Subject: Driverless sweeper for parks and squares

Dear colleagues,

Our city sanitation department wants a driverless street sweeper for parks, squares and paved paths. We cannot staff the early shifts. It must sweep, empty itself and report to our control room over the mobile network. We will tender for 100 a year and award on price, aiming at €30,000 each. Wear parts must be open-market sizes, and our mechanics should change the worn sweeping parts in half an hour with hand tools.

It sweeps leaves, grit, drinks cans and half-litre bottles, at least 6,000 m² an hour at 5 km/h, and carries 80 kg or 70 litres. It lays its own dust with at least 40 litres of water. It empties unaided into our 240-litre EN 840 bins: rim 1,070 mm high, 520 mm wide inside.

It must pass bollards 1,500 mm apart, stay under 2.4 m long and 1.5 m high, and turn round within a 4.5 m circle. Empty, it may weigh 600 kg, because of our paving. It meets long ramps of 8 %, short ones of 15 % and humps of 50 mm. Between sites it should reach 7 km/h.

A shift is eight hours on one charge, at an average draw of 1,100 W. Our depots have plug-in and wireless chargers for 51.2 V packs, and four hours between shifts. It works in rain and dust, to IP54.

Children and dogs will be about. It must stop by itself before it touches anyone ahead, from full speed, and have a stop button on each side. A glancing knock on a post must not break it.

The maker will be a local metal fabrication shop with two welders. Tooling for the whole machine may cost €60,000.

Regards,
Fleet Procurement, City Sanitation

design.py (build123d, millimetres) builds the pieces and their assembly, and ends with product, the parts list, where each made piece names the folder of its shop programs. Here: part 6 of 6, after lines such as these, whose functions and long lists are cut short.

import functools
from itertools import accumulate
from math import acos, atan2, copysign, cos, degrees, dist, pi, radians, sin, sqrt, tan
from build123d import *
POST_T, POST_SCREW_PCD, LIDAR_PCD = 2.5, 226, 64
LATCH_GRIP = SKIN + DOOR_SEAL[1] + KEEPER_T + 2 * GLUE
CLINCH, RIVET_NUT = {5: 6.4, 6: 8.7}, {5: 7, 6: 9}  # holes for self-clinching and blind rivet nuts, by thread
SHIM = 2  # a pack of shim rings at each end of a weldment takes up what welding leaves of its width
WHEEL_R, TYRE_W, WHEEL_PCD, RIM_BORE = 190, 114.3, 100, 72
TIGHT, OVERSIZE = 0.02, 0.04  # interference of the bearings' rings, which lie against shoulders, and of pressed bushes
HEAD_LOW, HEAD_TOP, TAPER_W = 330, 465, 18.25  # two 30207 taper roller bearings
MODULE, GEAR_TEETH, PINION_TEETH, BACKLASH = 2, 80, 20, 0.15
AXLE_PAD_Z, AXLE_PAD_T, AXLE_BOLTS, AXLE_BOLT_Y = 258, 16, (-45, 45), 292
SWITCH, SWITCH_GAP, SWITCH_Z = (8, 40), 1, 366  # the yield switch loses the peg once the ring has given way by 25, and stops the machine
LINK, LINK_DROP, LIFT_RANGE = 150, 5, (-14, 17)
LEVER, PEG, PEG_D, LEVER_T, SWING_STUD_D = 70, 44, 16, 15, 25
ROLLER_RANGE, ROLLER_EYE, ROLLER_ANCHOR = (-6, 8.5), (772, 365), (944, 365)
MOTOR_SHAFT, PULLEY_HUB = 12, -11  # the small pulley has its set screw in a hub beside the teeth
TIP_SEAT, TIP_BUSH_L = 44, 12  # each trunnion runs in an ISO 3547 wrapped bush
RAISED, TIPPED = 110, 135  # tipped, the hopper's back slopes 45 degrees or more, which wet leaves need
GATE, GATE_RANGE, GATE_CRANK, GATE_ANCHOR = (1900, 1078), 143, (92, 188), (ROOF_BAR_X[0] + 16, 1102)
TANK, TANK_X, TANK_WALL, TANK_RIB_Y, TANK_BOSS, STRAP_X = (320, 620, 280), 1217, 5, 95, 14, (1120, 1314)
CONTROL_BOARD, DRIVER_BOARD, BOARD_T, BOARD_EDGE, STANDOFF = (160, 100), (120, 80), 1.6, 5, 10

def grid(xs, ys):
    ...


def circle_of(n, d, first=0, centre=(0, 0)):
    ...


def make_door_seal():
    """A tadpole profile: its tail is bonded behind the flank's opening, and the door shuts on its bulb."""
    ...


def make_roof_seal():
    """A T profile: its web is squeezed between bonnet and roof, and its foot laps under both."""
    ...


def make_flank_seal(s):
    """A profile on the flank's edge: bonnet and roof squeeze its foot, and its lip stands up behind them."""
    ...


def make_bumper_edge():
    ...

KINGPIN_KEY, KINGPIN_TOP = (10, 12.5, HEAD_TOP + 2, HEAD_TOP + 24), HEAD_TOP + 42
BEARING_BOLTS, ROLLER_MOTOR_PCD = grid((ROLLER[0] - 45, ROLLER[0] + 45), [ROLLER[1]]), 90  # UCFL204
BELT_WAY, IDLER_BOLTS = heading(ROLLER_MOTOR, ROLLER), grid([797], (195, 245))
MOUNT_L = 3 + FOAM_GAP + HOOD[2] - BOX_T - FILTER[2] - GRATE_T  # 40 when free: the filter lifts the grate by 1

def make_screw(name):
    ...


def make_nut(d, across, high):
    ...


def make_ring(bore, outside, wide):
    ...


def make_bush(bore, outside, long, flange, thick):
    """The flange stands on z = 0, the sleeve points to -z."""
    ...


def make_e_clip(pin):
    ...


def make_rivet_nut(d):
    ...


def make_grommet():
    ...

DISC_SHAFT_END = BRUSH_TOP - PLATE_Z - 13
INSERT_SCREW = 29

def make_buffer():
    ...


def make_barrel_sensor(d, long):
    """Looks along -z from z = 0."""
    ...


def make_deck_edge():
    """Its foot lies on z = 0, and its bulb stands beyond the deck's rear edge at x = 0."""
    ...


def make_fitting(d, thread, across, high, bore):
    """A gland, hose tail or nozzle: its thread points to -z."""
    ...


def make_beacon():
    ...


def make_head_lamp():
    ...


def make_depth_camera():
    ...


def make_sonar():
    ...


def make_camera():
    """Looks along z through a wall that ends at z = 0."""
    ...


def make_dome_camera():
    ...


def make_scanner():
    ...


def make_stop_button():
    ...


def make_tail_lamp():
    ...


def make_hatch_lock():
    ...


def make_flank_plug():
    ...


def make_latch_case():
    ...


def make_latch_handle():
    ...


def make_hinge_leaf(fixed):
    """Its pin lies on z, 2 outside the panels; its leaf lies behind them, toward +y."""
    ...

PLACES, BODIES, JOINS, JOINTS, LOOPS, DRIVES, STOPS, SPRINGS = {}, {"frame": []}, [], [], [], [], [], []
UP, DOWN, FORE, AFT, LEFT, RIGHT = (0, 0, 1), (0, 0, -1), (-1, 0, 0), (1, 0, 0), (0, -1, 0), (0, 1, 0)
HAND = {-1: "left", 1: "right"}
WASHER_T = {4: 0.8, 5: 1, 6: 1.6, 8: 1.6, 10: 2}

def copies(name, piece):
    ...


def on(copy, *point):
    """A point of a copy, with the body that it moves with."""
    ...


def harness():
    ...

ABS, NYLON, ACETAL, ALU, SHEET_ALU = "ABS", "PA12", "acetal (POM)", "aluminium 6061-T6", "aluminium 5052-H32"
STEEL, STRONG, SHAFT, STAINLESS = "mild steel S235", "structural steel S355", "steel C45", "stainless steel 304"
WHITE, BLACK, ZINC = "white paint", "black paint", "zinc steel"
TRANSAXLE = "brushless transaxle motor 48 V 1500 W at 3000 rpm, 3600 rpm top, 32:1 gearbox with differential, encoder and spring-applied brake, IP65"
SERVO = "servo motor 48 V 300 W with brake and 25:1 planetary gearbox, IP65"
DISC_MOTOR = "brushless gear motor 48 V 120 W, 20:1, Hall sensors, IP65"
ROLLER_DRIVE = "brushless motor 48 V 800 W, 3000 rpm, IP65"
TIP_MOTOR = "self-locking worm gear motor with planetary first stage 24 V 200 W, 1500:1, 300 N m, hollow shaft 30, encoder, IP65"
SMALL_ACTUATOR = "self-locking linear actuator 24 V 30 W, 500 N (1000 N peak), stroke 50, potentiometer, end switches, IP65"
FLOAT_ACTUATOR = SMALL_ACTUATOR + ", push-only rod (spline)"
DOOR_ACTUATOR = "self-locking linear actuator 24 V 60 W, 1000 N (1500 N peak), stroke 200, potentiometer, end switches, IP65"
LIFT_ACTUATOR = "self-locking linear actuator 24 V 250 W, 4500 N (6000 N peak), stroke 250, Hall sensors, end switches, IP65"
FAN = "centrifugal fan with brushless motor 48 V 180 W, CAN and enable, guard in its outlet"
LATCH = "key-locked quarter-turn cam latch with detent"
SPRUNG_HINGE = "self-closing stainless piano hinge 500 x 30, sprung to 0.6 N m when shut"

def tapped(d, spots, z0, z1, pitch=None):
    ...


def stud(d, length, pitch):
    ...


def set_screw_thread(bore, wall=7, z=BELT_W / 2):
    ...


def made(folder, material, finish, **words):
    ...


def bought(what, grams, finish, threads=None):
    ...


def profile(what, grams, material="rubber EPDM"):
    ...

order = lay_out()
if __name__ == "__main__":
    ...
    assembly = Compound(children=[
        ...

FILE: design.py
        *copies("Beacon", make_beacon()),  # Beacon
        *copies("Head lamp", make_head_lamp()),  # Head lamp
        *copies("Tail lamp", make_tail_lamp()),  # Tail lamp
        *copies("Depth camera", make_depth_camera()),  # Depth camera
        *copies("Camera", make_camera()),  # Camera
        *copies("Kerb camera", make_dome_camera()),  # Kerb camera
        *copies("Sonar", make_sonar()),  # Sonar
        *copies("Corner scanner", make_scanner()),  # Corner scanner
        *copies("Rear scanner", make_scanner()),  # Rear scanner
        *copies("Yield switch", make_barrel_sensor(*SWITCH)),  # Yield switch
        *copies("Switch nut", make_nut(SWITCH[0], 13, 4)),  # Switch nut
        *copies("Loudspeaker", make_ring(0, 100, 30)),  # Loudspeaker
        *copies("Stop button", make_stop_button()),  # Stop button
        *copies("Bumper safety edge", make_bumper_edge()),  # Bumper safety edge
        *copies("Deck safety edge", make_deck_edge()),  # Deck safety edge
        *copies("Panel nut", make_nut(22, 27, 5)),  # Panel nut
        *copies("Gland", make_fitting(16, 9, 19, 20, 7.5)),  # Gland
        *copies("Gland nut", make_nut(16, 22, 5)),  # Gland nut
        *copies("Hatch lock", make_hatch_lock()),  # Hatch lock
        *copies("Flank plug", make_flank_plug()),  # Flank plug
        *copies("Door latch", make_latch_case()),  # Door latch
        *copies("Door latch handle", make_latch_handle()),  # Door latch handle
        *copies("Door hinge", make_hinge_leaf(True)),  # Door hinge
        *copies("Door hinge leaf", make_hinge_leaf(False)),  # Door hinge leaf
        *copies("Door seal", make_door_seal()),  # Door seal
        *copies("Roof seal", make_roof_seal()),  # Roof seal
        *copies("Left flank seal", make_flank_seal(-1)),  # Left flank seal
        *copies("Right flank seal", make_flank_seal(1)),  # Right flank seal
        *copies("Bush 20", make_bush(20, 25 + OVERSIZE, 25, 32, 2)),  # Bush 20
        *copies("Bush 25", make_bush(25, 30 + OVERSIZE, 30, 38, 2)),  # Bush 25
        *copies("Bush 10x6", make_bush(10, 12 + OVERSIZE, 6, 18, 1)),  # Bush 10x6
        *copies("Bush 10x3", make_bush(10, 12 + OVERSIZE, 3, 18, 1)),  # Bush 10x3
        *copies("Lever bush", make_ring(40, 44 + OVERSIZE, LEVER_T)),  # Lever bush
        *copies("Carrier bush", make_ring(40, TIP_SEAT + OVERSIZE, TIP_BUSH_L)),  # Carrier bush
        *copies("End washer", make_ring(10.5, 30, 2.5)),  # End washer
        *copies("Shim 20", make_ring(20.1, 28, SHIM)),  # Shim 20
        *copies("Shim 10", make_ring(10.1, 16, SHIM)),  # Shim 10
        *copies("E-clip 8", make_e_clip(10)),  # E-clip 8
        *copies("E-clip 12", make_e_clip(16)),  # E-clip 12
        *copies("Roller pin", make_ring(0, 8, 100)),  # Roller pin
        *copies("Clinch nut M5", make_bush(5, CLINCH[5], 0.9, 8.7, 2)),  # Clinch nut M5
        *copies("Clinch nut M6", make_bush(6, CLINCH[6], 0.9, 11, 4)),  # Clinch nut M6
        *copies("Rivet nut M5", make_rivet_nut(5)),  # Rivet nut M5
        *copies("Rivet nut M6", make_rivet_nut(6)),  # Rivet nut M6
        *copies("Nozzle nut", make_nut(10, 16, 8.4)),  # Nozzle nut
        *copies("Grommet", make_grommet()),  # Grommet
        *copies("Door buffer", make_buffer()),  # Door buffer
        *copies("Washer M4", make_ring(4.3, 9, WASHER_T[4])),  # Washer M4
        *copies("Washer M5", make_ring(5.3, 10, WASHER_T[5])),  # Washer M5
        *copies("Washer M6", make_ring(6.4, 12, WASHER_T[6])),  # Washer M6
        *copies("Washer M8", make_ring(8.4, 16, WASHER_T[8])),  # Washer M8
        *copies("Washer M10", make_ring(10.5, 20, WASHER_T[10])),  # Washer M10
        *copies("Standoff", make_ring(3, 4.2, STANDOFF)),  # Standoff
        *copies("Button screw M4x8", make_screw("ISO7380 M4x8")),  # Button screw M4x8
        *copies("Button screw M4x10", make_screw("ISO7380 M4x10")),  # Button screw M4x10
        *copies("Button screw M5x10", make_screw("ISO7380 M5x10")),  # Button screw M5x10
        *copies("Button screw M5x12", make_screw("ISO7380 M5x12")),  # Button screw M5x12
        *copies("Button screw M5x6", make_screw("ISO7380 M5x6")),  # Button screw M5x6
        *copies("Button screw M5x8", make_screw("ISO7380 M5x8")),  # Button screw M5x8
        *copies("Button screw M6x12", make_screw("ISO7380 M6x12")),  # Button screw M6x12
        *copies("Button screw M6x16", make_screw("ISO7380 M6x16")),  # Button screw M6x16
        *copies("Cap screw M6x10", make_screw("ISO4762 M6x10")),  # Cap screw M6x10
        *copies("Cap screw M6x16", make_screw("ISO4762 M6x16")),  # Cap screw M6x16
        *copies("Cap screw M6x20", make_screw("ISO4762 M6x20")),  # Cap screw M6x20
        *copies("Cap screw M6x70", make_screw("ISO4762 M6x70")),  # Cap screw M6x70
        *copies("Cap screw M8x20", make_screw("ISO4762 M8x20")),  # Cap screw M8x20
        *copies("Cap screw M8x25", make_screw("ISO4762 M8x25")),  # Cap screw M8x25
        *copies("Cap screw M8x30", make_screw("ISO4762 M8x30")),  # Cap screw M8x30
        *copies("Hex bolt M10x16", make_screw("ISO4017 M10x16")),  # Hex bolt M10x16
        *copies("Hex bolt M10x20", make_screw("ISO4017 M10x20")),  # Hex bolt M10x20
        *copies("Hex bolt M10x25", make_screw("ISO4017 M10x25")),  # Hex bolt M10x25
        *copies("Pan screw M3x6", make_screw("ISO7045 M3x6")),  # Pan screw M3x6
        *copies("Set screw M5x6", make_screw("ISO4026 M5x6")),  # Set screw M5x6
        *copies("Set screw M5x8", make_screw("ISO4026 M5x8")),  # Set screw M5x8
    ])

    product = {
        "name": "Driverless self-dumping street sweeper",
        "yearly": 100,
        "pieces": {
            "Bonnet": made("bonnet", ABS, WHITE),
            "Roof": made("roof", ABS, WHITE),
            "Left flank": made("left_flank", ABS, WHITE),
            "Right flank": made("right_flank", ABS, WHITE),
            "Side door": made("side_door", ABS, "#0a46b4 paint"),
            "Hatch": made("hatch", ABS, WHITE),
            "Waste door": made("waste_door", ABS, WHITE),
            "Camera cowl": made("camera_cowl", NYLON, WHITE),
            "Corner ledge": made("corner_ledge", ABS, WHITE),
            "Left pod": made("left_pod", NYLON, WHITE),
            "Right pod": made("right_pod", NYLON, WHITE),
            "Lidar post": made("lidar_post", SHEET_ALU, WHITE),
            "Post backing ring": made("post_backing_ring", STEEL, BLACK),
            "Lidar stay": made("lidar_stay", STEEL, BLACK),
            "Antenna seat": made("antenna_seat", NYLON, WHITE),
            "Antenna wedge": made("antenna_wedge", NYLON, "white plastic"),
            "Motor cover": made("motor_cover", "ASA", "white plastic"),
            "Door stop": made("door_stop", SHEET_ALU, "aluminium"),
            "Latch cam": made("latch_cam", STAINLESS, "stainless steel"),
            "Hatch frame": made("hatch_frame", STEEL, BLACK),
            "Sill clip": made("sill_clip", STEEL, ZINC),
            "Eave clip": made("eave_clip", STEEL, ZINC),
            "Post clip": made("post_clip", STEEL, ZINC),
            "Nose clip": made("nose_clip", STEEL, ZINC),
            "Scoop clip": made("scoop_clip", STEEL, ZINC),
            "Rail clip": made("rail_clip", STEEL, ZINC),
            "Knee clip": made("knee_clip", STEEL, ZINC),
            "Clip pad": made("clip_pad", "rubber CR", "black rubber"),
            "Door rib": made("door_rib", STRONG, BLACK),
            "Door bar": made("door_bar", STEEL, BLACK),
            "Bumper": made("bumper", STRONG, BLACK),
            "Bumper shelf": made("bumper_shelf", STEEL, BLACK),
            "Bumper stub": made("bumper_stub", STEEL, BLACK),
            "Bumper stay": made("bumper_stay", STEEL, BLACK),
            "Rail": made("rail", STRONG, BLACK),
            "Nose bar": made("nose_bar", STEEL, BLACK),
            "Cross bar": made("cross_bar", STEEL, BLACK),
            "Battery bearer": made("battery_bearer", STEEL, BLACK),
            "Roller hanger": made("roller_hanger", STEEL, BLACK),
            "Rear post": made("rear_post", STEEL, BLACK),
            "Front post": made("front_post", STEEL, BLACK),
            "Shelf post": made("shelf_post", STEEL, BLACK),
            "Top rail": made("top_rail", STEEL, BLACK),
            "Rear brace": made("rear_brace", STEEL, BLACK),
            "Roof bar": made("roof_bar", STEEL, BLACK),
            "Shelf rail": made("shelf_rail", STEEL, BLACK),
            "Coil bar": made("coil_bar", STEEL, BLACK),
            "Front deck hanger": made("front_deck_hanger", STEEL, BLACK),
            "Rear deck hanger": made("rear_deck_hanger", STEEL, BLACK),
            "Sill": made("sill", STEEL, BLACK),
            "Knee sill": made("knee_sill", STEEL, BLACK),
            "Hatch sill": made("hatch_sill", STEEL, BLACK),
            "Middle sill": made("middle_sill", STEEL, BLACK),
            "Wheel sill": made("wheel_sill", STEEL, BLACK),
            "Sill tab": made("sill_tab", STEEL, BLACK),
            "Nose sill": made("nose_sill", STEEL, BLACK),
            "Sill hanger": made("sill_hanger", STEEL, BLACK),
            "Mudguard": made("mudguard", STEEL, BLACK),
            "Axle seat": made("axle_seat", STEEL, BLACK),
            "Deck": made("deck", STEEL, BLACK),
            "Shelf": made("shelf", STEEL, BLACK),
            "Tank tray": made("tank_tray", STEEL, BLACK),
            "Lift lug": made("lift_lug", STEEL, BLACK),
            "Link plate": made("link_plate", STEEL, BLACK),
            "Door lug": made("door_lug", STEEL, BLACK),
            "Hinge plate": made("hinge_plate", STEEL, BLACK),
            "Buffer lug": made("buffer_lug", STEEL, BLACK),
            "Scanner tab": made("scanner_tab", STEEL, BLACK),
            "Left chamber wall": made("left_chamber_wall", STEEL, BLACK),
            "Right chamber wall": made("right_chamber_wall", STEEL, BLACK),
            "Roller door": made("roller_door", STEEL, BLACK),
            "Chute roof": made("chute_roof", STEEL, BLACK),
            "Chute ramp": made("chute_ramp", STEEL, BLACK),
            "Chute end": made("chute_end", STEEL, BLACK),
            "Apron": made("apron", STEEL, BLACK),
            "Flap finger": made("flap_finger", STEEL, BLACK),
            "Sensor seat": made("sensor_seat", NYLON, "white plastic"),
            "Filter deck": made("filter_deck", STEEL, BLACK),
            "Swing stud": made("swing_stud", STRONG, BLACK),
            "Link stud": made("link_stud", STRONG, BLACK),
            "Roller stud": made("roller_stud", STRONG, BLACK),
            "Short stud": made("short_stud", STRONG, BLACK),
            "Door stud": made("door_stud", STRONG, BLACK),
            "Lift stud": made("lift_stud", STRONG, BLACK),
            "Link pin": made("link_pin", SHAFT, ZINC),
            "Spring pin": made("spring_pin", SHAFT, ZINC),
            "Short pin": made("short_pin", SHAFT, ZINC),
            "Lift pin": made("lift_pin", SHAFT, ZINC),
            "Pivot pin": made("pivot_pin", SHAFT, ZINC),
            "Pivot tube": made("pivot_tube", STEEL, BLACK),
            "Head tube": made("head_tube", STRONG, BLACK),
            "Kingpin": made("kingpin", STRONG, BLACK, threads=[{"male": True, "d": 30, "pitch": 1.5, "from": [0, 0, KINGPIN_TOP], "to": [0, 0, HEAD_TOP + 29]}]),
            "Front axle": made("front_axle", STRONG, BLACK),
            "Wheel hub": made("wheel_hub", SHAFT, BLACK),
            "Bearing spacer": made("bearing_spacer", STEEL, ZINC),
            "End plate": made("end_plate", STEEL, ZINC),
            "Steering gear": made("steering_gear", SHAFT, "blackened steel"),
            "Steering pinion": made("steering_pinion", SHAFT, "blackened steel"),
            "Steering bridge": made("steering_bridge", STEEL, BLACK),
            "Gear guard": made("gear_guard", STEEL, BLACK),
            "Swing sleeve": made("swing_sleeve", STEEL, BLACK),
            "Swing pin": made("swing_pin", STRONG, BLACK),
            "Swing lever": made("swing_lever", ALU, "black anodised aluminium"),
            "Spring peg": made("spring_peg", STEEL, BLACK),
            "Lever pin": made("lever_pin", SHAFT, ZINC, threads=[{"male": False, "d": SWITCH[0], "pitch": 1, "from": [0, PEG_D / 2, SWITCH_Z], "to": [0, -PEG_D / 2, SWITCH_Z]}]),
            "Yield spring": made("yield_spring", "spring steel", "blackened steel"),
            "Bracket top": made("bracket_top", STEEL, BLACK),
            "Bracket cheek": made("bracket_cheek", STEEL, BLACK),
            "Lift link": made("lift_link", STEEL, BLACK),
            "Eye spacer": made("eye_spacer", ACETAL, "black plastic"),
            "Carrier cheek": made("carrier_cheek", STEEL, BLACK),
            "Motor plate": made("motor_plate", STEEL, BLACK),
            "Guard ring": made("guard_ring", STRONG, BLACK),
            "Nozzle tab": made("nozzle_tab", STEEL, BLACK),
            "Disc hub": made("disc_hub", ALU, "aluminium"),
            "Roller idler arm": made("roller_idler_arm", STEEL, BLACK),
            "Roller drive arm": made("roller_drive_arm", STEEL, BLACK),
            "Idler flange": made("idler_flange", STEEL, BLACK),
            "Belt case": made("belt_case", SHEET_ALU, BLACK),
            "Belt band": made("belt_band", SHEET_ALU, BLACK),
            "Belt case post": made("belt_case_post", ALU, BLACK),
            "Belt cover": made("belt_cover", SHEET_ALU, BLACK),
            "Roller shaft": made("roller_shaft", SHAFT, ZINC),
            "Roller hub": made("roller_hub", ACETAL, "black plastic"),
            "Side skirt": made("side_skirt", "rubber CR", "black rubber"),
            "Cross skirt": made("cross_skirt", "rubber CR", "black rubber"),
            "Front skirt": made("front_skirt", "rubber CR", "black rubber"),
            "Side clamp strip": made("side_clamp_strip", STEEL, BLACK),
            "Cross clamp strip": made("cross_clamp_strip", STEEL, BLACK),
            "Mouth gasket": made("mouth_gasket", "foam", "black foam"),
            "Hopper gasket": made("hopper_gasket", "foam", "black foam"),
            "Hopper trough": made("hopper_trough", STAINLESS, "stainless steel"),
            "Hopper back": made("hopper_back", STAINLESS, "stainless steel"),
            "Hopper side": made("hopper_side", STAINLESS, "stainless steel"),
            "Trunnion pad": made("trunnion_pad", STAINLESS, "stainless steel"),
            "Torque tube": made("torque_tube", STAINLESS, "stainless steel"),
            "Hopper rim": made("hopper_rim", STAINLESS, "stainless steel"),
            "Spout cheek": made("spout_cheek", STAINLESS, "stainless steel"),
            "Mouth flap": made("mouth_flap", STAINLESS, "stainless steel"),
            "Flap cam": made("flap_cam", STAINLESS, "stainless steel"),
            "Drive trunnion": made("drive_trunnion", SHAFT, ZINC),
            "Idler trunnion": made("idler_trunnion", SHAFT, ZINC),
            "Lift arm": made("lift_arm", STEEL, BLACK),
            "Arm eye": made("arm_eye", STEEL, BLACK),
            "Tip carrier": made("tip_carrier", STEEL, BLACK),
            "Wrist boss": made("wrist_boss", STEEL, BLACK),
            "Cradle bar": made("cradle_bar", STEEL, BLACK),
            "Hopper rest": made("hopper_rest", "rubber CR", "black rubber"),
            "Levelling link": made("levelling_link", STEEL, BLACK),
            "Filter hood": made("filter_hood", SHEET_ALU, "aluminium"),
            "Hood end": made("hood_end", SHEET_ALU, "aluminium"),
            "Hood rim": made("hood_rim", SHEET_ALU, "aluminium"),
            "Hood gasket": made("hood_gasket", "foam", "black foam"),
            "Shaker grate": made("shaker_grate", STEEL, ZINC),
            "Tank": made("tank", "HDPE", "white plastic"),
            "Tank strap": made("tank_strap", STAINLESS, "stainless steel"),
            "Strap pad": made("strap_pad", "foam", "black foam"),
            "Control box": made("control_box", SHEET_ALU, "aluminium"),
            "Box front": made("box_front", SHEET_ALU, "aluminium"),
            "Box back": made("box_back", SHEET_ALU, "aluminium"),
            "Box rim": made("box_rim", SHEET_ALU, "aluminium"),
            "Box lid": made("box_lid", SHEET_ALU, "aluminium"),
            "Lid gasket": made("lid_gasket", "foam", "black foam"),
            "Control board": made("control_board", "FR4", "green plastic"),
            "Actuator board": made("actuator_board", "FR4", "green plastic"),
            "Tyre": bought("solid rubber wheel 15 x 4.5-8 on steel rim", 6000, "black rubber"),
            "Rim": bought("solid rubber wheel 15 x 4.5-8 on steel rim", 2800, BLACK),
            "Transaxle": bought(TRANSAXLE, 27000, "dark grey paint", tapped(10, grid(AXLE_BOLTS, (-AXLE_BOLT_Y, AXLE_BOLT_Y)), AXLE_PAD_Z - WHEEL_R, AXLE_PAD_Z - WHEEL_R - AXLE_PAD_T)),
            "Half shaft": bought(TRANSAXLE, 3300, "steel", tapped(10, circle_of(4, WHEEL_PCD, 45), 0, -12)),
            "Kingpin bearing outer ring": bought("taper roller bearing 30207, 35 x 72 x 18.25", 130, "steel"),
            "Kingpin bearing inner ring": bought("taper roller bearing 30207, 35 x 72 x 18.25", 200, "steel"),
            "Kingpin seal": bought("radial shaft seal 45 x 72 x 8 NBR", 30, "black rubber"),
            "Wheel bearing outer ring": bought("sealed ball bearing 6206-2RS, 30 x 62 x 16", 120, "steel"),
            "Wheel bearing inner ring": bought("sealed ball bearing 6206-2RS, 30 x 62 x 16", 80, "steel"),
            "Kingpin nut": bought("self-locking shaft nut GUK M30 x 1.5", 55, ZINC, tapped(30, [(0, 0)], 0, 9, 1.5)),
            "Kingpin key": bought("parallel key DIN 6885 10 x 8 x 22", 12, "steel"),
            "Servo key": bought("parallel key DIN 6885 5 x 5 x 20", 4, "steel"),
            "Disc key": bought("parallel key DIN 6885 6 x 6 x 25", 7, "steel"),
            "Roller key": bought("parallel key DIN 6885 6 x 6 x 22", 6, "steel"),
            "Roller motor key": bought("parallel key DIN 6885 4 x 4 x 18", 2, "steel"),
            "Trunnion key": bought("parallel key DIN 6885 8 x 7 x 63", 27, "steel"),
            "Encoder magnet": {"bought": "MAGNET 6x3"},
            "Steering encoder": bought("magnetic absolute encoder 14 bit, CAN, 24 V 0.5 W, IP67", 60, "black plastic"),
            "Steering servo": bought(SERVO, 3400, BLACK),
            "Steering servo shaft": bought(SERVO, 200, "steel"),
            "Disc motor": bought(DISC_MOTOR, 2600, BLACK),
            "Disc motor shaft": bought(DISC_MOTOR, 320, "steel", tapped(10, [(0, 0)], DISC_SHAFT_END, DISC_SHAFT_END + 22)),
            "Disc brush": bought("side brush 480, polypropylene bristles", 1500, "#2b2b2b plastic"),
            "Relief spring": bought("extension spring 2.5 x 26 with two loops, free length 125, 1.0 N/mm, 150 N at most, black coated", 85, BLACK),
            "Roller brush": bought("main brush 300 x 640, polypropylene bristles", 4200, "#3a3a32 plastic"),
            "Roller motor": bought(ROLLER_DRIVE, 5600, BLACK, tapped(8, circle_of(4, ROLLER_MOTOR_PCD, BELT_WAY), 0, 16)),
            "Roller motor shaft": bought(ROLLER_DRIVE, 160, "steel"),
            "Motor pulley": bought("timing pulley HTD 18-5M-15 with hub", 110, "steel", set_screw_thread(MOTOR_SHAFT, 6, PULLEY_HUB)),
            "Roller pulley": bought("timing pulley HTD 90-5M-15", 750, "aluminium", set_screw_thread(20)),
            "Belt": bought("high-torque timing belt HTD 885-5M-15", 55, "black rubber"),
            "Flange bearing": bought("stainless flange ball bearing unit SUCFL204, sealed", 380, "stainless steel"),
            "Flange bearing insert": bought("stainless flange ball bearing unit SUCFL204, sealed", 100, "stainless steel", set_screw_thread(20, 5, INSERT_SCREW)),
            "Small actuator": bought(SMALL_ACTUATOR, 720, "dark grey paint"),
            "Small actuator rod": bought(SMALL_ACTUATOR, 90, "stainless steel"),
            "Disc actuator": bought(FLOAT_ACTUATOR, 720, "dark grey paint"),
            "Disc actuator rod": bought(FLOAT_ACTUATOR, 90, "stainless steel"),
            "Roller actuator": bought(FLOAT_ACTUATOR, 720, "dark grey paint"),
            "Roller actuator rod": bought(FLOAT_ACTUATOR, 90, "stainless steel"),
            "Door actuator": bought(DOOR_ACTUATOR, 1000, "aluminium"),
            "Door actuator rod": bought(DOOR_ACTUATOR, 200, "stainless steel"),
            "Lift actuator": bought(LIFT_ACTUATOR, 3800, "aluminium"),
            "Lift actuator rod": bought(LIFT_ACTUATOR, 800, "stainless steel"),
            "Tip gearmotor": bought(TIP_MOTOR, 9000, "aluminium"),
            "Tip gearmotor output": bought(TIP_MOTOR, 1200, "steel"),
            "Filter": bought("pleated polyester panel filter 340 x 400 x 60, with its flange and gasket", 1800, "white plastic"),
            "Wing screw": bought("wing screw DIN 316 M6 x 12", 10, "stainless steel", stud(6, 12, 1)),
            "Fan": bought(FAN, 3200, BLACK),
            "Fan impeller": bought(FAN, 600, "aluminium"),
            "Filter shaker": bought("filter vibrator 24 V 20 W, IP65", 600, "dark grey paint"),
            "Shaker mount": bought("rubber bobbin mount 25 x 40, 45 Shore A, with M6 stud and M6 socket", 35, "black rubber", stud(6, 10, 1) + tapped(6, [(0, 0)], MOUNT_L, MOUNT_L - 10)),
            "Fill sensor": bought("ultrasonic level sensor 18 mm, 24 V 0.5 W, 0 to 10 V, range 600, IP67", 35, "black plastic"),
            "Flap hinge": bought(SPRUNG_HINGE, 110, "stainless steel"),
            "Flap hinge leaf": bought(SPRUNG_HINGE, 80, "stainless steel"),
            "Water pump": bought("diaphragm pump 24 V 30 W, 4 bar, IP65", 650, "black plastic"),
            "Water valve": bought("solenoid water valve 24 V 5 W, IP65", 200, "brass"),
            "Tank boss": bought("spin-weld HDPE tank boss with brass insert M16", 30, "white plastic", tapped(16, [(0, 0)], TANK_BOSS, -2, 2)),
            "Strainer": bought("tank strainer M16 with hose tail", 45, "black plastic", stud(16, 12, 2)),
            "Hose tail": bought("hose tail M16", 15, "black plastic", stud(16, 12, 2)),
            "Level probe": bought("capacitive water level sensor 24 V 0.3 W, 0 to 10 V, 280 long, M16", 120, "stainless steel", stud(16, 12, 2)),
            "Overflow elbow": bought("spin-weld HDPE elbow with hose tail, bore 19", 25, "white plastic"),
            "Water coupling": bought("self-sealing elbow water coupling M22 x 1.5", 85, "brass", stud(22, 12, 1.5)),
            "Nozzle": bought("mist nozzle M10", 25, "brass", stud(10, 12, 1.5)),
            "Battery": bought("LiFePO4 battery 51.2 V 200 Ah, IP67, with BMS protection on CAN, thermistors and a 100 A fuse in its charge port", 90000, "dark grey paint"),
            "Navigation computer": bought("fanless computer 12 V 40 W", 1900, "black anodised aluminium"),
            "5G router": bought("5G router 12 V 8 W", 350, BLACK),
            "Inertial and satellite unit": bought("dual-antenna RTK receiver with IMU 12 V 4 W", 250, "aluminium"),
            "Ethernet switch": bought("PoE Ethernet switch 12 V 5 W", 250, BLACK),
            "Roller driver": bought("brushless driver 48 V 40 A, CAN, IP65", 750, "black anodised aluminium"),
            "Steering driver": bought("servo driver 48 V 20 A, CAN, IP65", 450, "black anodised aluminium"),
            "Disc driver": bought("two-channel brushless driver 48 V 10 A, CAN, IP65", 400, "black anodised aluminium"),
            "Converter": bought("DC-DC converter 1104 W, 48 V to 24 V 40 A and 12 V 12 A, IP67", 1000, "aluminium"),
            "Contactor": bought("main contactor switch 48 V 200 A with precharge and mirror contact, coil 24 V, IP67", 450, "black plastic"),
            "Safety relay": bought("configurable two-channel safety relay 24 V 6 A, force-guided, inputs for buttons, edges, switches and three OSSD pairs, reset button, IP65", 350, "#e0b818 plastic"),
            "Hopper contactor": bought("contactor switch 24 V 50 A with mirror contact, coil 24 V, IP67", 200, "black plastic"),
            "Main fuse": bought("fuse 150 A 80 V in sealed holder, IP67", 150, "black plastic"),
            "Branch fuses": bought("fuse box 80 V with a live bar (fuse 30 A), a switched bar (fuses 40 A, 20 A, 20 A, 7.5 A) and a minus bar, IP65", 250, "black plastic"),
            "Battery isolator": bought("battery isolator switch 80 V 250 A with key, IP67", 300, "#a01c1c plastic"),
            "Traction controller": bought("traction controller 48 V 120 A, CAN, IP65 with terminal cover", 1400, "aluminium"),
            "Hopper driver": bought("three-channel DC driver 24 V 15 A, CAN, IP65", 350, "black anodised aluminium"),
            "Charging socket": bought("charging socket 58 V 80 A with pilot contacts and sealing cap, IP67", 300, "#e07818 plastic"),
            "Charging receiver": bought("wireless charging receiver 58 V 70 A, CAN, potted", 4000, "black plastic"),
            "Junction box": bought("sensor hub 24 V 2 W with Ethernet, CAN and keyed M12 plugs, IP67", 200, "black plastic"),
            "Lidar": bought("16-line lidar, 100 m, 12 V 12 W", 900, "black plastic", tapped(5, circle_of(4, LIDAR_PCD), 0, 10)),
            "Antenna": bought("GNSS survey antenna 148 mm", 350, "white plastic", stud(16, 27, 1.5)),
            "5G antenna": bought("adhesive 5G MIMO antenna, 617 to 6000 MHz, with twin coax lead", 90, "black plastic"),
            "Beacon": bought("amber LED beacon 24 V 3 W, with its gasket", 110, "#ff6a10 plastic", stud(22, 16, 1.5)),
            "Head lamp": bought("LED head lamp 76 mm, 24 V 10 W", 260, "#55565a plastic"),
            "Tail lamp": bought("LED tail lamp 24 V 3 W", 250, "#b4202c plastic", tapped(5, circle_of(2, 70), 0, 10)),
            "Depth camera": bought("time-of-flight depth camera 12 V 6 W", 250, "#4d7a1e plastic"),
            "Camera": bought("wide-angle camera 12 V 2 W", 40, "black plastic"),
            "Kerb camera": bought("dome depth camera 24 V 2 W", 60, "black plastic"),
            "Sonar": bought("ultrasonic range sensor 24 V 0.5 W", 30, "#2a2a2c plastic"),
            "Corner scanner": bought("safety laser scanner 24 V 4 W, 270 degrees, switchable fields to 3 m, two OSSD outputs, Ethernet, IP65", 250, "#14242e plastic", tapped(4, circle_of(2, 40, 45), 0, 8)),
            "Rear scanner": bought("safety laser scanner 24 V 4 W, 270 degrees, switchable fields, two OSSD outputs, IP65", 250, "#14242e plastic", tapped(4, circle_of(2, 40, 45), 0, 8)),
            "Yield switch": bought("inductive proximity switch M8 x 1, 24 V 0.2 W, range 1.5, normally open, IP67", 15, "stainless steel", stud(8, -SWITCH[1], 1)),
            "Switch nut": bought("thin lock nut M8 x 1", 3, "stainless steel", tapped(SWITCH[0], [(0, 0)], 0, 4, 1)),
            "Loudspeaker": bought("waterproof loudspeaker 100 mm, 12 V 5 W", 250, "black plastic"),
            "Stop button": bought("emergency stop switch 22 mm, two NC contacts, 24 V 6 A", 60, "#a01c1c plastic", stud(22, 14, 1.5)),
            "Bumper safety edge": bought("rubber safety edge switch 24 V, 1350 long, 8k2 end resistor", 600, "black rubber"),
            "Deck safety edge": bought("rubber safety edge switch 24 V, 550 long, 8k2 end resistor", 250, "black rubber"),
            "Panel nut": bought("panel nut M22 x 1.5", 8, "brass", tapped(22, [(0, 0)], 0, 5, 1.5)),
            "Gland": bought("split cable gland M16 x 1.5 for leads with their plugs on, grips 4 to 8", 7, "black plastic", stud(16, 9, 1.5)),
            "Gland nut": bought("gland nut M16 x 1.5", 6, "brass", tapped(16, [(0, 0)], 0, 5, 1.5)),
            "Hatch lock": bought("screw lock M6 with key slot", 35, "stainless steel", stud(6, 12, 1)),
            "Flank plug": bought("blanking plug for a 12 hole", 1, "black plastic"),
            "Door latch": bought(LATCH, 40, "stainless steel"),
            "Door latch handle": bought(LATCH, 70, "stainless steel", tapped(5, [(0, 0)], -LATCH_GRIP - 3.9, 8 - LATCH_GRIP)),
            "Door hinge": bought("cranked piano hinge 240", 90, "stainless steel"),
            "Door hinge leaf": bought("cranked piano hinge 240", 90, "stainless steel"),
            "Door seal": profile("EPDM tadpole door seal, 22 x 4 steel-cored tail and 8 sponge bulb, joined to a ring", 260),
            "Roof seal": profile("EPDM T-section joint seal 24 x 6, 1100 long", 120),
            "Left flank seal": profile("self-adhesive lipped EPDM sealing strip 8 x 7, 2100 long", 100),
            "Right flank seal": profile("self-adhesive lipped EPDM sealing strip 8 x 7, 2100 long", 100),
            "Bush 20": bought("sintered bronze flange bush 20 x 25 x 25", 38, "bronze"),
            "Bush 25": bought("sintered bronze flange bush 25 x 30 x 30", 55, "bronze"),
            "Bush 10x6": bought("polymer flange bush 10 x 12 x 6", 1, "black plastic"),
            "Bush 10x3": bought("polymer flange bush 10 x 12 x 3", 1, "black plastic"),
            "Lever bush": bought("polymer bush 40 x 44 x 15", 6, "black plastic"),
            "Carrier bush": bought("steel-backed wrapped bush ISO 3547 40 x 44 x 12, dry running, tinned", 23, "steel"),
            "End washer": bought("large washer ISO 7093 M10", 12, "stainless steel"),
            "Shim 20": bought("pack of shim rings DIN 988 20 x 28, 2 thick", 5, "stainless steel"),
            "Shim 10": bought("pack of shim rings DIN 988 10 x 16, 2 thick", 2, "stainless steel"),

            "E-clip 8": {"bought": "DIN6799 8", "finish": ZINC},
            "E-clip 12": {"bought": "DIN6799 12", "finish": ZINC},
            "Roller pin": {"bought": "ISO2338 8x100"},
            "Clinch nut M5": {"bought": "CLINCH M5"},
            "Clinch nut M6": {"bought": "CLINCH M6"},
            "Rivet nut M5": bought("knurled flush-head blind rivet nut M5", 3, ZINC, tapped(5, [(0, 0)], 0, -14)),
            "Rivet nut M6": bought("knurled flush-head blind rivet nut M6", 4, ZINC, tapped(6, [(0, 0)], 0, -14)),
            "Nozzle nut": {"bought": "ISO4032 M10"},
            "Grommet": bought("open rubber grommet 60 x 5, EPDM", 12, "black rubber"),
            "Door buffer": bought("rubber buffer 25 x 20 with M6 stud", 20, "black rubber", stud(6, 10, 1)),
            "Washer M4": {"bought": "ISO7089 M4"},
            "Washer M5": {"bought": "ISO7089 M5"},
            "Washer M6": {"bought": "ISO7089 M6"},
            "Washer M8": {"bought": "ISO7089 M8"},
            "Washer M10": {"bought": "ISO7089 M10"},
            "Standoff": {"bought": "STANDOFF M3x10"},
            "Button screw M4x8": {"bought": "ISO7380 M4x8", "finish": ZINC},
            "Button screw M4x10": {"bought": "ISO7380 M4x10", "finish": ZINC},
            "Button screw M5x10": {"bought": "ISO7380 M5x10", "finish": ZINC},
            "Button screw M5x12": {"bought": "ISO7380 M5x12", "finish": ZINC},
            "Button screw M5x6": {"bought": "ISO7380 M5x6", "finish": ZINC},
            "Button screw M5x8": {"bought": "ISO7380 M5x8", "finish": ZINC},
            "Button screw M6x12": {"bought": "ISO7380 M6x12", "finish": ZINC},
            "Button screw M6x16": {"bought": "ISO7380 M6x16", "finish": ZINC},
            "Cap screw M6x10": {"bought": "ISO4762 M6x10", "finish": ZINC},
            "Cap screw M6x16": {"bought": "ISO4762 M6x16", "finish": ZINC},
            "Cap screw M6x20": {"bought": "ISO4762 M6x20", "finish": ZINC},
            "Cap screw M6x70": {"bought": "ISO4762 M6x70", "finish": ZINC},
            "Cap screw M8x20": {"bought": "ISO4762 M8x20", "finish": ZINC},
            "Cap screw M8x25": {"bought": "ISO4762 M8x25", "finish": ZINC},
            "Cap screw M8x30": {"bought": "ISO4762 M8x30", "finish": ZINC},
            "Hex bolt M10x16": {"bought": "ISO4017 M10x16"},
            "Hex bolt M10x20": {"bought": "ISO4017 M10x20"},
            "Hex bolt M10x25": {"bought": "ISO4017 M10x25"},
            "Pan screw M3x6": {"bought": "ISO7045 M3x6"},
            "Set screw M5x6": {"bought": "ISO4026 M5x6", "finish": ZINC},
            "Set screw M5x8": {"bought": "ISO4026 M5x8", "finish": ZINC},
        },
        "bodies": BODIES,
        # Steel is MIG welded, the hopper and the aluminium boxes TIG; the tank's bosses are spin-welded. Screws without a lock nut are set with threadlocker.
        # Glue is polyurethane adhesive and sealant. Lamps, sensors, buttons, pods, hinges and latches are bedded in it, without their back clamps
        "joins": JOINS,
        "joints": JOINTS,
        "loops": LOOPS,
        "stops": STOPS,
        "springs": SPRINGS,
        "followers": [{"joint": "mouth flap", "between": ["Flap cam-1", "Flap finger-1"], "toward": 1}],
        "drives": DRIVES,
        "couples": [{"follows": "steering pinion", "drive": "steering", "ratio": -GEAR_TEETH / PINION_TEETH, "between": ["Steering pinion-1", "Steering gear-1"]},
                    {"follows": "roller motor", "drive": "roller", "between": ["Motor pulley-1", "Roller pulley-1"], "belt": "Belt-1"}],
        "rolls": {"along": list(FORE), "wheels": [[f"{hand} {end} wheel", f"Tyre-{k + 1}"] for k, (end, hand) in enumerate(grid(("rear", "front"), HAND.values()))]},
        "tools": [{"on": "Hopper trough-1", "at": [1630, 0, 470], "payload_kg": 80}],
        "carries": [{"on": ["Hopper trough-1"], "newtons": 785}],
        # Rails. 51.2 V, 150 A: battery, main fuse, isolator, contactor, traction controller 120 A (transaxle motor, its encoder and brake), and back.
        # Socket and receiver charge at 70 A through the battery's own port and fuse; the BMS shuts that port until the pilot or CAN lead shows a charger.
        # Nothing on board is above 60 V, and the frame carries no current.
        # Fuse box, switched bar (from the contactor): roller driver 40 A, steering driver 20 A (servo, its encoder and brake), disc driver 2 x 10 A (motors
        # and Hall sensors), fan 7.5 A (own electronics). Live bar (from the isolator), 30 A: the converter, which gives 24 V 40 A and 12 V 12 A.
        # 24 V: through the hopper contactor the hopper driver, 3 x 15 A (both lift actuators or the tip motor, their sensors, the fill sensor); control board 8 A
        # (pump, valve, shaker, lamps, beacon, level probe, safety relay with its scanners and switches), and from it the junction boxes (head lamps, kerb cameras,
        # sonar bus, steering encoder, the corner scanners' data) and two actuator boards, 4 x 3.3 A each, one channel at a time (disc lift, swing and one door
        # actuator; roller lift on the first; their potentiometers). The pump rests while the hopper is lifted, the fan while the shaker runs. The level probe stops
        # the pump on an empty tank; the loudspeaker calls a full one. The fill sensor ends the sweep before the heap reaches the swing of the mouth flap.
        # 12 V: computer, and from it router and satellite unit with their antennas, loudspeaker, and the switch with lidar and cameras.
        # CAN: control board, disc, steering and roller drivers, BMS, traction controller, hopper driver, fan; from the BMS to socket, receiver and rear scanner.
        # Stop: both buttons, both corner scanners, the rear scanner, the edges on bumper and filter deck and both yield switches go straight to the safety relay,
        # which also needs the controller's consent. It drops both contactors, whose mirror contacts it watches, the actuator boards and each driver's enable;
        # the brakes fall in, and the computer stays on. A scanner's stop ends when its field is clear; the others wait for a reset. The corner scanners' fields
        # reach 1900 ahead: 195 to the front of the guard rings, 560 run at 2.24 m/s in the 0.25 s that scanner, relay and brake need, 820 of braking when laden, and 325 spare.
        # Beyond the branch fuses, each cable holds both poles and its signal cores. Cables are clipped to the frame, and none runs inside a mudguard.
        "cables": harness(),
        "order": order,
        "show": [{"move": {"roll": 500, "left disc": 720, "right disc": 720, "roller": 1440, "fan": 2880, "left swing": 20, "right swing": 20}, "seconds": 1.6, "steady": True},
                 {"move": {"roll": 700, "left disc": 1080, "right disc": 1080, "roller": 2160, "fan": 4320, "steering": 35}, "seconds": 0.8, "steady": True},
                 {"move": {"steering": 0, "left swing": 0, "right swing": 0, "left lift": LIFT_RANGE[1], "right lift": LIFT_RANGE[1], "roller lift": ROLLER_RANGE[1], "waste door": GATE_RANGE}, "seconds": 1.2},
                 {"move": {"hopper lift": RAISED}, "seconds": 1.2},
                 {"move": {"hopper tip": TIPPED}, "seconds": 1},
                 {"move": {"hopper tip": 0}, "seconds": 0.6},
                 {"move": {"hopper lift": 0}, "seconds": 0.8},
                 {"move": {"waste door": 0, "left lift": 0, "right lift": 0, "roller lift": 0}, "seconds": 0.8}],
        "spec": {"grams": 460000, "volts": 51.2, "watts": 1100, "run_hours": 8, "ip": 54,
                 "flows": [{"of": "water", "bar": 0.1, "in": on("Hose tail-1", 0, 0, 18)[1], "out": on("Strainer-1", 0, 0, 32)[1], "bore": 8}]},
    }
